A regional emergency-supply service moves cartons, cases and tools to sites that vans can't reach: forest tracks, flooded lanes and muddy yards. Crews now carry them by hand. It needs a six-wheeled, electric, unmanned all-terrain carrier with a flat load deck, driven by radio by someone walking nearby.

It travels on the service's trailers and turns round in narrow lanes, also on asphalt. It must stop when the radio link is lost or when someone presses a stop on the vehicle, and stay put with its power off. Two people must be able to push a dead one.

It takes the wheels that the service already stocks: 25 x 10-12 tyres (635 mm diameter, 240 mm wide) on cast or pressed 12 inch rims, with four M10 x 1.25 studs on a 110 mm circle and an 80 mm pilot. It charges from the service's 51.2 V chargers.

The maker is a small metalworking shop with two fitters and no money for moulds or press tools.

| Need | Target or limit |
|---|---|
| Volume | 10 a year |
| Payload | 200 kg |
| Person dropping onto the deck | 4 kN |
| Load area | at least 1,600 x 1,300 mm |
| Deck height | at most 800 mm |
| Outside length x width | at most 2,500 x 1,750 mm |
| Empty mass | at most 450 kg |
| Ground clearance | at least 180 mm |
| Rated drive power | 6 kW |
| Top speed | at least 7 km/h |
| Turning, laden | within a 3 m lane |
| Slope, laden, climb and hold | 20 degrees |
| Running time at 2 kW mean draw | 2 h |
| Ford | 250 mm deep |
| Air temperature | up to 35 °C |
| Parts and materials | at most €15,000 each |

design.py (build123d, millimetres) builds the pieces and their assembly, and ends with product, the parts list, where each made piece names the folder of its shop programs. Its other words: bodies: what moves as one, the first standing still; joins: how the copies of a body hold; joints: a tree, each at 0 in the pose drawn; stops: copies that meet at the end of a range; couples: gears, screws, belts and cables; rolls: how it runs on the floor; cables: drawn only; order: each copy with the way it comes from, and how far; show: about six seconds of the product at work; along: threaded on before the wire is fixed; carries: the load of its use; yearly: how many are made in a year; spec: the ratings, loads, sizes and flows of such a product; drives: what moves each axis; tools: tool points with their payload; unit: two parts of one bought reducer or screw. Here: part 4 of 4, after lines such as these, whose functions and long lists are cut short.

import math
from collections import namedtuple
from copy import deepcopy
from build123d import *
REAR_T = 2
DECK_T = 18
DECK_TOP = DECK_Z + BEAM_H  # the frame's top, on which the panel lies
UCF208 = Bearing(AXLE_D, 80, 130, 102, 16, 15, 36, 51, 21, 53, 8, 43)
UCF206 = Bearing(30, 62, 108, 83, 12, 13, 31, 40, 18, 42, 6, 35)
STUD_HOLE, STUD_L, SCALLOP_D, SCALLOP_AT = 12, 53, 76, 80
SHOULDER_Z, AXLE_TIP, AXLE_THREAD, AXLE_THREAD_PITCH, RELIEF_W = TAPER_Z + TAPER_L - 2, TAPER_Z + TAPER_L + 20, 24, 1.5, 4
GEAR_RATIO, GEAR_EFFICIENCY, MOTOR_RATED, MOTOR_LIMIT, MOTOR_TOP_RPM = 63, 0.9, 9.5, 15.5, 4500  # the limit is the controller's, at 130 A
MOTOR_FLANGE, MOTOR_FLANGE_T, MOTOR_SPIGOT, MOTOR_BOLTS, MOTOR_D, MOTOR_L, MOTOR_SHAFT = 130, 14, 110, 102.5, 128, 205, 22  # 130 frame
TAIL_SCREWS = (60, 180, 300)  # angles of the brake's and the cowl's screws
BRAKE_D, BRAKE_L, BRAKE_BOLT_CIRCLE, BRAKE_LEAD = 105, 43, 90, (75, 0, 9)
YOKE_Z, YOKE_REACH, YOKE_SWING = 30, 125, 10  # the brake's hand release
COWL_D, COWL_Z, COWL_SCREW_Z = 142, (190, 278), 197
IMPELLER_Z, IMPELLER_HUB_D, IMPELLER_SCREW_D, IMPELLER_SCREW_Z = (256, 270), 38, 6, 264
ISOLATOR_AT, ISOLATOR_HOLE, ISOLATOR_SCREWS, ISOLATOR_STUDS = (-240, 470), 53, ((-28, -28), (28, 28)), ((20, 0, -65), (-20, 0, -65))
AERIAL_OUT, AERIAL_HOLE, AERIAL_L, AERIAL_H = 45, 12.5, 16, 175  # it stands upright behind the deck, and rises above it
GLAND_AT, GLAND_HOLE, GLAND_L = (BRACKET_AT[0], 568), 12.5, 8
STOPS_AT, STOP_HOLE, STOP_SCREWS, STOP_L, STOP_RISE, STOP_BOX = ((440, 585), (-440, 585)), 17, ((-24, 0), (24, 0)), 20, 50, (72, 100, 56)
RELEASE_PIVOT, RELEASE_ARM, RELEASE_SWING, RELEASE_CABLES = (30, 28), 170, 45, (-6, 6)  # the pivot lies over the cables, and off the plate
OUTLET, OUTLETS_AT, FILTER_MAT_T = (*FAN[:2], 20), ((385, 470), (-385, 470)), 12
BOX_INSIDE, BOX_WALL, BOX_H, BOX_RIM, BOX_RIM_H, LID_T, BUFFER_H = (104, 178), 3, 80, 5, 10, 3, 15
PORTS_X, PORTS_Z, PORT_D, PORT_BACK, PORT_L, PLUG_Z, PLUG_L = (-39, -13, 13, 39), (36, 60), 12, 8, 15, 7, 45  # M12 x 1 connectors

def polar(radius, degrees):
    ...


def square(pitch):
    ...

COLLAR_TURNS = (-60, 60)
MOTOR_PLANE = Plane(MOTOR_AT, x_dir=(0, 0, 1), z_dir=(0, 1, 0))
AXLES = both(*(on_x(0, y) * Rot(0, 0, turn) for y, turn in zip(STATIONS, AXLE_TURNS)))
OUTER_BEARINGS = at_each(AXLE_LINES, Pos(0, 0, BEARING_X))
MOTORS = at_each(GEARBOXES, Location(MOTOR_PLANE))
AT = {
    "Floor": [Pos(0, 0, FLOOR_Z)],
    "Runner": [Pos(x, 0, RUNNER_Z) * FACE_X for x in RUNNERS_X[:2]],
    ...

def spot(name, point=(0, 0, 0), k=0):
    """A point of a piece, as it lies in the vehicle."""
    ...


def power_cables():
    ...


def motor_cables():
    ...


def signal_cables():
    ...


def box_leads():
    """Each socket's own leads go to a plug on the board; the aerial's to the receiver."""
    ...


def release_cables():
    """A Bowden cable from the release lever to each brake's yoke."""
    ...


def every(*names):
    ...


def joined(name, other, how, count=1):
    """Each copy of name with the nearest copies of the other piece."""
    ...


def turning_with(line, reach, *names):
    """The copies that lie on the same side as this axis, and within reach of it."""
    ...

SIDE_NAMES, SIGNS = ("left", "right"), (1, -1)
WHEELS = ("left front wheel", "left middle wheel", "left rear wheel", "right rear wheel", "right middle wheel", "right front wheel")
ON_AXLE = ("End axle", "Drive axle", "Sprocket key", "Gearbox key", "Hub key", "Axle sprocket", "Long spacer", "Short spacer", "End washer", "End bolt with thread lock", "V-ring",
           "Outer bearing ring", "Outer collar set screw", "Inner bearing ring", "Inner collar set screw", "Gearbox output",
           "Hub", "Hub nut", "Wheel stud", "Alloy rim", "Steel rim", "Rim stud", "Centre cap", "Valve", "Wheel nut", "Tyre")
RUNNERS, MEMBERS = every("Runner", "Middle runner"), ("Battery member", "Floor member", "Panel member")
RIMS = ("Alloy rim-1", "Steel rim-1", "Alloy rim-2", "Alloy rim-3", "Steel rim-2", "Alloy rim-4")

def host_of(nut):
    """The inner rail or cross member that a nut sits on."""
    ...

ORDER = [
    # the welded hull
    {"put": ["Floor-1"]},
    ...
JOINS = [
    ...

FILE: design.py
    *joined("Top end tube", "Top side tube", "weld", 2), *joined("Rear post", "Top end tube", "weld"), *([post, "Top end tube-2", "weld"] for post in every("Post")[-2:]),
    *joined("Deck sleeve", "Top side tube", "weld"),
    # TIG welds of the deck frame, which is left as welded and sized for half the yield of 6061-T6; its sleeves are dressed flush
    *joined("Deck side tube", "Deck end tube", "weld", 2), *joined("Stringer", "Deck end tube", "weld", 2), *joined("Bearer", "Stringer", "weld", 2),
    *joined("Outrigger", "Stringer", "weld"), *joined("Outrigger", "Deck side tube", "weld"), *joined("Panel sleeve", "Outrigger", "weld"),
    # polyurethane bonds and seals the deck panel, both end plates and the upper walls; the seals of deck and hatch, the mat, liners, pads, clips and receiver are self-adhesive;
    # the notch seals and the lid's cord are stuck in with contact adhesive. The 1 mm bond lines and the tapes take no room here
    *joined("Post", "Upper wall", "glue"), *joined("Rear post", "Upper wall", "glue"), *joined("Top side tube", "Upper wall", "glue"), *joined("Rail", "Upper wall", "glue"),
    *([tube, "Front plate-1", "glue"] for tube in (*every("Post")[-2:], "Top end tube-2", "Cross tube-1")),
    *([tube, "Rear plate-1", "glue"] for tube in (*every("Rear post"), "Top end tube-1", "Cross tube-2")), *joined("Notch seal", "Rail", "glue"),
    *(join for name in ("Deck side tube", "Deck end tube", "Stringer", "Bearer", "Outrigger") for join in joined(name, "Deck panel", "glue")),
    *joined("Side seal", "Top side tube", "glue"), *joined("End seal", "Top end tube", "glue"), *joined("Radio receiver", "Control box", "glue"),
    *joined("Battery mat", "Battery tray", "glue"), *joined("Tray liner", "Battery tray", "glue"), *joined("Strap pad", "Battery strap", "glue"), *joined("Lid cord", "Control box", "glue"),
    *joined("Cable clip", "Power panel", "glue"), *joined("Small cable clip", "Top end tube", "glue"), *joined("Side cable clip", "Upper wall", "glue"), *joined("Hatch seal", "Rear plate", "glue"),
    *joined("Rivet nut", "Stringer", "crimp"), *joined("Drain valve", "Floor", "snap"), *joined("Centre cap", "Alloy rim", "snap"),
    *joined("Filter fan", "Hatch", "snap"), *joined("Air outlet", "Rear plate", "snap"),
    *joined("Main fuse cover", "Main fuse", "snap"), *joined("Branch fuse cover", "Branch fuses", "snap"),
    *joined("Converter fuse cover", "Converter fuse", "snap"), *joined("Minus block cover", "Minus block", "snap"),
    *([nut, host_of(nut), "press"] for nut in every("Frame clinch nut")),
    *joined("Panel clinch nut", "Power panel", "press"), *joined("Rear clinch nut", "Rear plate", "press"), *joined("Hatch stand-off", "Rear plate", "press"),
    *joined("Wheel stud", "Hub", "press"), *joined("Rim stud", "Alloy rim", "press"),
    # rubber grips by its stretch: the boots are drawn over their studs and the V-ring over its axle, the valve is pulled into its hole, and air seats the tyre's beads
    *joined("Pole boot", "Battery", "press"),
    *([boot, unit, "press"] for boot, unit in zip(every("Terminal boot"), [*sorted(5 * every("Motor controller")), *2 * every("Isolator")])),
    *([*turning_with(axle, 30, "V-ring", "End axle", "Drive axle"), "press"] for axle in AXLES),
    *([part, rim, "press"] for axle, rim in zip(AXLES, RIMS) for part in turning_with(axle, 170, "Tyre", "Valve")),
]


def made(material, finish):
    return {"material": material, "finish": finish}


def bought(name, finish, material, grams, *threads):
    return {"bought": name, "finish": finish, "material": material, "grams": grams, **({"threads": list(threads)} if threads else {})}


def thread(d, pitch, start, end, male=False):
    return {"male": male, "d": d, "pitch": pitch, "from": list(start), "to": list(end)}


def standard(name, finish="zinc steel"):
    return {"bought": name, "finish": finish}


ORANGE, DARK, GREY = "#ffa00a paint", "#1f1c1e paint", "#55585c paint"
S235, EXTRUDED = "mild steel S235", "aluminium 6061-T6"
OUTER_BEARING, INNER_BEARING = "flanged ball bearing unit UCF208, triple-lip seals", "flanged ball bearing unit UCF206"
GEARBOX = "hollow-shaft helical-hypoid gearbox 63:1, 560 N m, 1100 N m peak, 35 mm bore with two keyways"
MOTOR = "brushless motor 48 V 3 kW, 9.5 N m, 23 N m peak, 4500 rpm (full torque to 3000), with Hall sensors, 1024-line encoder and thermistor"
BRAKE = "spring-applied brake 10 N m, 12 V 20 W, with hand release"
STOP = "enclosed emergency stop button, latching, 10 A, IP65"
FILTER_FAN, OUTLET_FILTER = "snap-in filter fan 150 mm, 12 V 8 W, 120 m3/h with its mat, IP54", "snap-in outlet filter 150 mm, IP54"
RELEASE_UNIT = "hold-to-release brake lever for two Bowden cables, spring return, no latch, with interlock switch 10 A, IP65"
MAIN_FUSE, BRANCH_FUSES = "ANL fuse 200 A 80 V with holder and cover", "two MIDI fuses 100 A 70 V on a twin holder with cover"
FEED_FUSE, BUS_BAR = "bolt-down fuse 5 A 80 V with holder and cover", "bus bar 300 A with four studs and cover"
CONTACTOR = "sealed contactor 500 A, 12 V coil, with precharge resistor and terminal cover"
AXLE = {**made("alloy steel 42CrMo4", "blackened steel"), "threads": [thread(AXLE_THREAD, AXLE_THREAD_PITCH, (0, 0, AXLE_TIP), (0, 0, SHOULDER_Z + RELIEF_W), True)]}
PORT_THREAD, PLUG_THREAD = thread(PORT_D, 1, (0, 0, PORT_L), (0, 0, 0), True), thread(PORT_D, 1, (0, 0, 0), (0, 0, PORT_L - PLUG_Z))


def collar_threads(unit):
    return [thread(unit.screw_d, {6: 1, 8: 1.25}[unit.screw_d], (*polar(unit.collar / 2, turn), unit.screw_z), (*polar(unit.bore / 2, turn), unit.screw_z)) for turn in COLLAR_TURNS]


MADE = {
    **{name: made(S235, ORANGE) for name in ("Cross tube", "Cross tube cap", "Rail cap")},
    **{name: made(S235, DARK) for name in ("Rail", "Rear post", "Post", "Top side tube", "Top end tube", "Lower wall", "Floor", "Runner", "Middle runner", "Runner cap", "Bearing pad",
                                          "Deck sleeve")},
    **{name: made(EXTRUDED, ORANGE) for name in ("Deck side tube", "Deck end tube")},
    **{name: made(EXTRUDED, DARK) for name in ("Stringer", "Bearer", "Outrigger", "Panel sleeve")},
    **{name: made(S235, GREY) for name in ("Inner rail", "End rib", *MEMBERS, "Battery tray", "Tensioner seat")},
    **{name: made(S235, "zinc steel") for name in ("End washer", "Battery strap")},
    **{name: made("aluminium 5052-H32", "aluminium") for name in ("Chain guard", "Power panel", "Box lid", "Aerial bracket")},
    "Upper wall": made("aluminium 5052-H32", DARK),
    "Front plate": made("plywood", ORANGE),
    "Deck panel": made("plywood", "#ff9a28 paint"),
    **{name: made("aluminium 5052-H32", ORANGE) for name in ("Rear plate", "Hatch")},
    **{name: made("foam", "black foam") for name in ("Side seal", "End seal", "Notch seal", "Hatch seal", "Strap pad")},  # closed-cell EPDM sponge
    **{name: made("rubber EPDM", "black rubber") for name in ("Battery mat", "Tray liner")},
    "End axle": AXLE,
    "Drive axle": AXLE,
    **{name: made("steel C45", "blackened steel") for name in ("Long spacer", "Short spacer")},
    "Hub": made("steel C45", "zinc steel"),
    "Tensioner leaf": made("spring steel", "zinc steel"),
    "Tensioner shoe": made("PA12", "light grey plastic"),
    "Control box": made("PA12", "light grey plastic"),
    "Control board": made("FR4", "green"),
}

BOUGHT = {
    "Tyre": bought("ATV mud tyre 25 x 10-12, tubeless", "#27292b rubber", "rubber NR", 9000),
    "Alloy rim": bought("cast ATV rim 12 x 7, 4 on 110", "#1b1d21 paint", "aluminium A356", 3700),
    "Steel rim": bought("pressed ATV rim 12 x 7, 4 on 110", "#17191e paint", "steel DC01", 4300),
    "Rim stud": bought("trim rivet 8 mm for ATV rims", "#f2f2f2 paint", "aluminium 6061-T6", 1),
    "Centre cap": bought("centre cap for ATV rim, 80 mm bore", "#1b1d21 plastic", "ASA", 60),
    "Valve": bought("snap-in tyre valve TR412, sleeved", "chrome", "rubber EPDM", 9),
    "Hub nut": bought("self-locking flanged axle nut M24 x 1.5, class 10", "zinc steel", "bolt steel 23MnB4", 95, thread(AXLE_THREAD, AXLE_THREAD_PITCH, (0, 0, 0), (0, 0, 18))),
    "Wheel stud": bought("knurled wheel stud M10 x 1.25 x 62, 10.9", "zinc steel", "bolt steel 23MnB4", 48, thread(10, 1.25, (0, 0, STUD_L), (0, 0, 0), True)),
    "Wheel nut": bought("wheel nut M10 x 1.25, 60 degree cone", "blackened steel", "bolt steel 23MnB4", 18, thread(10, 1.25, (0, 0, -3.5), (0, 0, 13))),
    "Outer bearing housing": bought(OUTER_BEARING, "#2a5caa paint", "cast iron", 1350),
    "Outer bearing ring": bought(OUTER_BEARING, "steel", "bearing steel 100Cr6", 450, *collar_threads(UCF208)),
    "Inner bearing housing": bought(INNER_BEARING, "#2a5caa paint", "cast iron", 850),
    "Inner bearing ring": bought(INNER_BEARING, "steel", "bearing steel 100Cr6", 230, *collar_threads(UCF206)),
    "V-ring": bought("V-ring seal V-40A", "black rubber", "rubber NBR", 6),
    "Sprocket key": bought("parallel key DIN 6885 A 10 x 8 x 45", "steel", "steel C45", 27),
    "Gearbox key": bought("parallel key DIN 6885 A 10 x 8 x 125", "steel", "steel C45", 77),
    "Hub key": bought("parallel key DIN 6885 A 10 x 8 x 40", "steel", "steel C45", 24),
    "Axle sprocket": bought("sprocket 12B-1, 22 hardened teeth, finished bore 35 H7 with two keyways", "blackened steel", "steel C45", 1580),
    "Chain": bought("roller chain 12B-1, 19.05 mm pitch, 98 links", "blackened steel", "alloy steel 42CrMo4", 2146),
    "Weld nut": bought("hexagon weld nut DIN 929 M10", GREY, "cold-heading steel C10C", 10, thread(10, 1.5, (0, 0, -1), (0, 0, 8))),
    "Gearbox case": bought(GEARBOX, "#2a6fc0 paint", "aluminium A380", 10100,  # with its bearings, first stage and oil
                           *(thread(8, 1.25, MOTOR_PLANE.from_local_coords((*at, 0)), MOTOR_PLANE.from_local_coords((*at, -19))) for at in square(MOTOR_BOLTS))),
    "Gearbox output": bought(GEARBOX, "steel", "case-hardening steel 16MnCr5", 3600),
    "Gearbox input": bought(GEARBOX, "steel", "case-hardening steel 16MnCr5", 800),
    "Motor stator": bought(MOTOR, "#303236 paint", "aluminium 6063-T6", 5600,
                           *(thread(5, 0.8, (*polar(BRAKE_BOLT_CIRCLE / 2, angle), MOTOR_L), (*polar(BRAKE_BOLT_CIRCLE / 2, angle), MOTOR_L - 14)) for angle in TAIL_SCREWS),
                           *(thread(5, 0.8, (*polar(COWL_D / 2 - 1.12, angle), COWL_SCREW_Z), (*polar(COWL_D / 2 - 14, angle), COWL_SCREW_Z)) for angle in TAIL_SCREWS)),
    "Motor rotor": bought(MOTOR, "steel", "steel C45", 2900),
    "Brake body": bought(BRAKE, "zinc steel", "mild steel S235", 1400),
    "Brake disc": bought(BRAKE, "dark grey paint", "aluminium 6061-T6", 150),
    "Brake yoke": bought(BRAKE, "zinc steel", "mild steel S235", 100),
    "Fan impeller": bought("motor fan impeller 126 mm, 22 mm bore", "aluminium", "aluminium A380", 90,
                           thread(IMPELLER_SCREW_D, 1, (-IMPELLER_HUB_D / 2, 0, IMPELLER_SCREW_Z), (-MOTOR_SHAFT / 2, 0, IMPELLER_SCREW_Z))),
    "Fan cowl": bought("fan cowl for a 130 frame brake motor, with cable stop", "#303236 paint", "steel DC01", 370),
    "Release base": bought(RELEASE_UNIT, "black plastic", "PA6-GF30", 130),
    "Release lever": bought(RELEASE_UNIT, "red paint", "aluminium A380", 150),
    "Filter fan": bought(FILTER_FAN, "dark grey plastic", "ASA", 445),
    "Fan mat": bought(FILTER_FAN, "black foam", "foam", 6),
    "Air outlet": bought(OUTLET_FILTER, "dark grey plastic", "ASA", 125),
    "Outlet mat": bought(OUTLET_FILTER, "black foam", "foam", 6),
    "Battery": bought("LiFePO4 battery 16S 51.2 V 100 Ah, with 300 A BMS, thermistors, fused charge port and two handles", "#24508f plastic", "ABS V0", 42000),
    "Motor controller": bought("fan-cooled brushless motor controller 48 V, 80 A, 130 A peak, with field weakening, current sensing and serial port", "aluminium", "aluminium 6063-T6", 1700),
    "Main fuse": bought(MAIN_FUSE, "black plastic", "PBT-GF30 V0", 160),
    "Branch fuses": bought(BRANCH_FUSES, "black plastic", "PBT-GF30 V0", 170),
    "Converter fuse": bought(FEED_FUSE, "black plastic", "PBT-GF30 V0", 60),
    "Minus block": bought(BUS_BAR, "black plastic", "PBT-GF30 V0", 200),
    "Contactor": bought(CONTACTOR, "black plastic", "PA6-GF30 V0", 450),
    **{f"{name} cover": bought(unit, "clear", "PC V0", grams)
       for name, unit, grams in (("Main fuse", MAIN_FUSE, 17), ("Branch fuse", BRANCH_FUSES, 22), ("Converter fuse", FEED_FUSE, 10), ("Minus block", BUS_BAR, 15), ("Contactor", CONTACTOR, 14))},
    "Pole boot": bought("insulating battery terminal boot, angled, for 35 mm2", "black rubber", "silicone", 8),
    "Terminal boot": bought("insulating stud terminal boot, straight, for 16 to 35 mm2", "black rubber", "silicone", 5),
    "Converter": bought("DC-DC converter 48 V to 12 V 10 A, current-limited", "aluminium", "aluminium A380", 300),
    "Isolator": bought("battery isolator switch 300 A 60 V", "red plastic", "PC V0", 290,
                       *(thread(5, 0.8, (*at, -REAR_T), (*at, -REAR_T - 13)) for at in ISOLATOR_SCREWS)),
    "Charge socket": bought("charge socket 60 V 30 A with cover and plug-operated interlock switch 10 A, IP67", "black plastic", "PA6-GF30 V0", 90),
    "Stop box": bought(STOP, "yellow plastic", "PC", 130, *(thread(5, 0.8, (*at, 0), (*at, 13)) for at in STOP_SCREWS)),
    "Stop button": bought(STOP, "red plastic", "PA6-GF30", 60),
    "Aerial": bought("stud-mount flexible half-wave whip antenna 868 MHz", "black plastic", "ASA", 70, thread(12, 1, (0, 0, -AERIAL_L), (0, 0, 0), True)),
    "Cable gland": bought("cable gland M12 x 1.5 for 3 to 6.5 mm, IP68", "black plastic", "PA6", 4, thread(12, 1.5, (0, 0, -GLAND_L), (0, 0, 0), True)),
    "Gland nut": bought("lock nut M12 x 1.5 for cable glands", "black plastic", "PA6", 1, thread(12, 1.5, (0, 0, 0), (0, 0, 5))),
    "Radio receiver": bought("radio control receiver 868 MHz 5 V, with failsafe and SMA socket", "black plastic", "ABS", 18),
    "Rubber buffer": bought("rubber buffer 20 x 15, M5 male and female", "black rubber", "rubber NR", 14,
                            thread(5, 0.8, (0, 0, -8), (0, 0, 0), True), thread(5, 0.8, (0, 0, BUFFER_H), (0, 0, BUFFER_H - 8))),
    # Each kind of circuit has a coding of its own, so that no plug goes into a wrong socket; the codings are drawn alike
    "Panel socket": bought("keyed M12 panel socket 12 A, rear-mounted, with leads and board plug, IP67", "nickel", "brass C360", 18, PORT_THREAD),
    "Cable plug": bought("keyed M12 cable plug 12 A, IP67", "black plastic", "TPU", 15, PLUG_THREAD),
    "Aerial socket": bought("TNC bulkhead socket, rear-mounted, with SMA lead, IP67", "nickel", "brass C360", 18, PORT_THREAD),
    "Aerial plug": bought("TNC coaxial cable plug", "nickel", "brass C360", 30, PLUG_THREAD),
    "Socket nut": bought("panel nut M12 x 1", "nickel", "brass C360", 3, thread(PORT_D, 1, (0, 0, 0), (0, 0, 3))),
    "Lid cord": bought("sponge cord seal 3 mm, joined to a ring of 580 mm", "black foam", "foam", 2),
    "Cable clip": bought("self-adhesive flat cable clamp 26 mm, with latch", "black plastic", "PA6", 3),
    "Small cable clip": bought("self-adhesive cable clamp 8 mm, with latch", "black plastic", "PA6", 1),
    "Side cable clip": bought("self-adhesive cable clamp 8 mm, with latch", "black plastic", "PA6", 1),
    "Drain valve": bought("snap-in duckbill drain valve for a 16 mm hole", "black rubber", "rubber NBR", 3),
    "Rivet nut": bought("rivet nut M8", "zinc steel", "cold-heading steel C10C", 6, thread(8, 1.25, (0, 0, 4), (0, 0, 15))),
    "Rear plate screw": standard("TAPPING 4.8x13"),
    "Board screw": standard("TAPPING 2.9x9.5"),
    "Lid screw": standard("TAPPING 2.9x13"),
    "Panel bolt with thread lock": standard("ISO10642 M6x35", "#ff9a28 paint"),
    "Deck bolt with thread lock": standard("ISO4017 M8x40"),
    "Outer collar set screw": standard("ISO4026 M8x8", "blackened steel"),
    "Inner collar set screw": standard("ISO4026 M6x6", "blackened steel"),
    "Impeller set screw with thread lock": standard("ISO4026 M6x6", "blackened steel"),
    "End bolt with thread lock": standard("ISO4017 M12x30"),
    "Outer bearing bolt with thread lock": standard("ISO4017 M14x35"),
    "Outer bearing washer": standard("ISO7089 M14"),
    "Inner bearing bolt with thread lock": standard("ISO4017 M10x30"),
    "Gearbox screw with thread lock": standard("ISO4762 M10x160"),
    **{name: standard("ISO7089 M10") for name in ("Inner bearing washer", "Gearbox washer")},
    "Leaf bolt with thread lock": standard("ISO4017 M6x10"),
    "Leaf washer": standard("ISO7089 M6"),
    "Shoe screw": standard("TAPPING 3.5x9.5"),
    "Motor screw with thread lock": standard("ISO4762 M8x30"),
    "Brake screw with thread lock": standard("ISO4762 M5x55"),
    **{f"{name} screw with thread lock": standard("ISO4762 M6x12") for name in ("Guard", "Strap", "Panel")},
    **{f"{name} screw with locking patch": standard("ISO4762 M5x12") for name in ("Unit", "Cowl", "Rear", "Hatch")},
    "Front stop screw with locking patch": standard("ISO4762 M5x20"),
    "Front stop washer": standard("ISO7089 M5"),
    **{name: standard("CLINCH M5") for name in ("Panel clinch nut", "Rear clinch nut")},
    "Frame clinch nut": standard("CLINCH M6"),
    "Hatch stand-off": standard("STANDOFF M5x6"),
    "Aerial nut": standard("ISO4035 M12x1"),
}


def hinge(name, place, axis, **more):
    return {"name": name, "type": "hinge", "on": "hull", "moves": name, "at": list(place.position), "axis": axis, **more}


product = {
    "name": "Six-wheeled electric unmanned all-terrain vehicle (skid-steer carrier robot)",
    "yearly": 10,
    "pieces": {**{name: {"folder": name.lower().replace(" ", "_"), **piece} for name, piece in MADE.items()}, **BOUGHT},
    "bodies": {
        "hull": ["Floor-1"],
        **{wheel: turning_with(axle, 170, *ON_AXLE) for wheel, axle in zip(WHEELS, AXLES)},
        **{f"{side} rotor": [f"{name}-{k + 1}" for name in ("Motor rotor", "Gearbox input", "Brake disc", "Fan impeller", "Impeller set screw with thread lock")] for k, side in enumerate(SIDE_NAMES)},
        **{f"{side} brake yoke": [f"Brake yoke-{k + 1}"] for k, side in enumerate(SIDE_NAMES)},
        "release lever": ["Release lever-1"],
    },
    "joins": JOINS,
    "joints": [
        *(hinge(name, at, [1, 0, 0]) for name, at in zip(WHEELS, OUTER_BEARINGS)),
        *(hinge(f"{side} rotor", at, [0, 1, 0]) for side, at in zip(SIDE_NAMES, MOTORS)),
        hinge("release lever", AT["Release lever"][0], [1, 0, 0], range=[0, RELEASE_SWING], holds_by="hand"),
        *(hinge(f"{side} brake yoke", at, [-1, 0, 0], range=[0, YOKE_SWING]) for side, at in zip(SIDE_NAMES, AT["Brake yoke"])),
    ],
    "stops": [{"joint": "release lever", "at": at, "between": ["Release lever-1", "Release base-1"]} for at in (0, RELEASE_SWING)],
    "couples": [
        *({"follows": WHEELS[wheel], "drive": WHEELS[3 * (k // 2) + 1], "between": [f"Axle sprocket-{driven}", f"Axle sprocket-{driver}"], "belt": f"Chain-{k + 1}"}
          for k, (wheel, driven, driver) in enumerate(((0, 1, 2), (2, 4, 3), (3, 5, 6), (5, 8, 7)))),
        *({"follows": f"{side} rotor", "drive": f"{side} middle wheel", "ratio": GEAR_RATIO, "between": [f"Gearbox input-{k + 1}", f"Gearbox output-{k + 1}"], "unit": True}
          for k, side in enumerate(SIDE_NAMES)),
        *({"follows": f"{side} brake yoke", "drive": "release lever", "ratio": YOKE_SWING / RELEASE_SWING, "cable": True} for side in SIDE_NAMES),
    ],
    # Shared by the three chained wheels of a side; a loaded turn on the spot, on asphalt, takes up to 543 N m, just past the rated torque
    "drives": [{"joint": f"{side} middle wheel", "by": [f"Motor stator-{k + 1}", f"Motor rotor-{k + 1}"], "rated": int(MOTOR_RATED * GEAR_RATIO * GEAR_EFFICIENCY),
                "peak": int(MOTOR_LIMIT * GEAR_RATIO * GEAR_EFFICIENCY), "speed": int(6 * MOTOR_TOP_RPM / GEAR_RATIO), "brake": True} for k, side in enumerate(SIDE_NAMES)],
    "rolls": {"along": [0, -1, 0], "wheels": [[wheel, f"Tyre-{k + 1}"] for k, wheel in enumerate(WHEELS)]},
    "tools": [{"on": "Deck panel-1", "at": [0, 0, DECK_TOP + DECK_T], "payload_kg": 200}],
    "carries": [{"on": ["Deck panel-1"], "newtons": 2000}],
    # 51.2 V rail, 133 A rated and 216 A peak (the pack allows 300): battery, 200 A main fuse, isolator, contactor and branch fuses in 35 mm2;
    #   from a 100 A fuse each to the two motor controllers in 16 mm2; back through the minus block. The charge socket goes to the pack's own fused port.
    #   Each motor (80 A, 130 A peak): three 16 mm2 phases and one sensor cable (Hall, encoder, thermistor) from its controller.
    # 12 V rail, 6 A of 10: from the converter to the control board (J1) and to both fans (0.7 A each). The converter's 5 A fuse is fed from the contactor's live stud, in 6 mm2.
    #   Stop loop: the release lever's switch, all four stop buttons and the charge socket's switch (J2), and the watchdog relay K1, in series feed the contactor coil (J3, Q2, 1 A)
    #   and the brakes (J4, J5, Q3, Q4, 1.7 A each). The transmitter's stop key, like a lost link, lets K1 drop. With a charger plugged in it can't drive.
    # 5 V rail, 0.1 A: regulator U1 on the board, for the microcontroller and the receiver (J8), whose coaxial lead goes to the aerial.
    #   Speed commands and telemetry: J6 and J7 to the two motor controllers.
    "cables": [*power_cables(), *motor_cables(), *signal_cables(), *box_leads(), *release_cables()],
    "order": ORDER,
    "show": [{"move": {"roll": 2000}, "seconds": 2}, {"move": {"roll": 0}, "seconds": 2}, {"move": {"release lever": RELEASE_SWING}, "seconds": 0.6},
             {"move": {"roll": 300}, "seconds": 1}, {"move": {"release lever": 0}, "seconds": 0.6}],
    "spec": {"grams": 400000,
             "volts": 51.2, "watts": 6000, "run_hours": 2,  # watts is both motors' rating; the hours hold at a mean draw of up to 2 kW
             "flows": [{"of": "air", "bar": 0.0005, "in": list(spot("Filter fan", (0, 0, -FILTER_MAT_T - 4))), "out": list(spot("Air outlet", (0, 0, -FILTER_MAT_T - 4))), "bore": 5}],
             "mates": [["Hub-1", "PCD 110"]], "use": "vehicle, outdoor"},
}
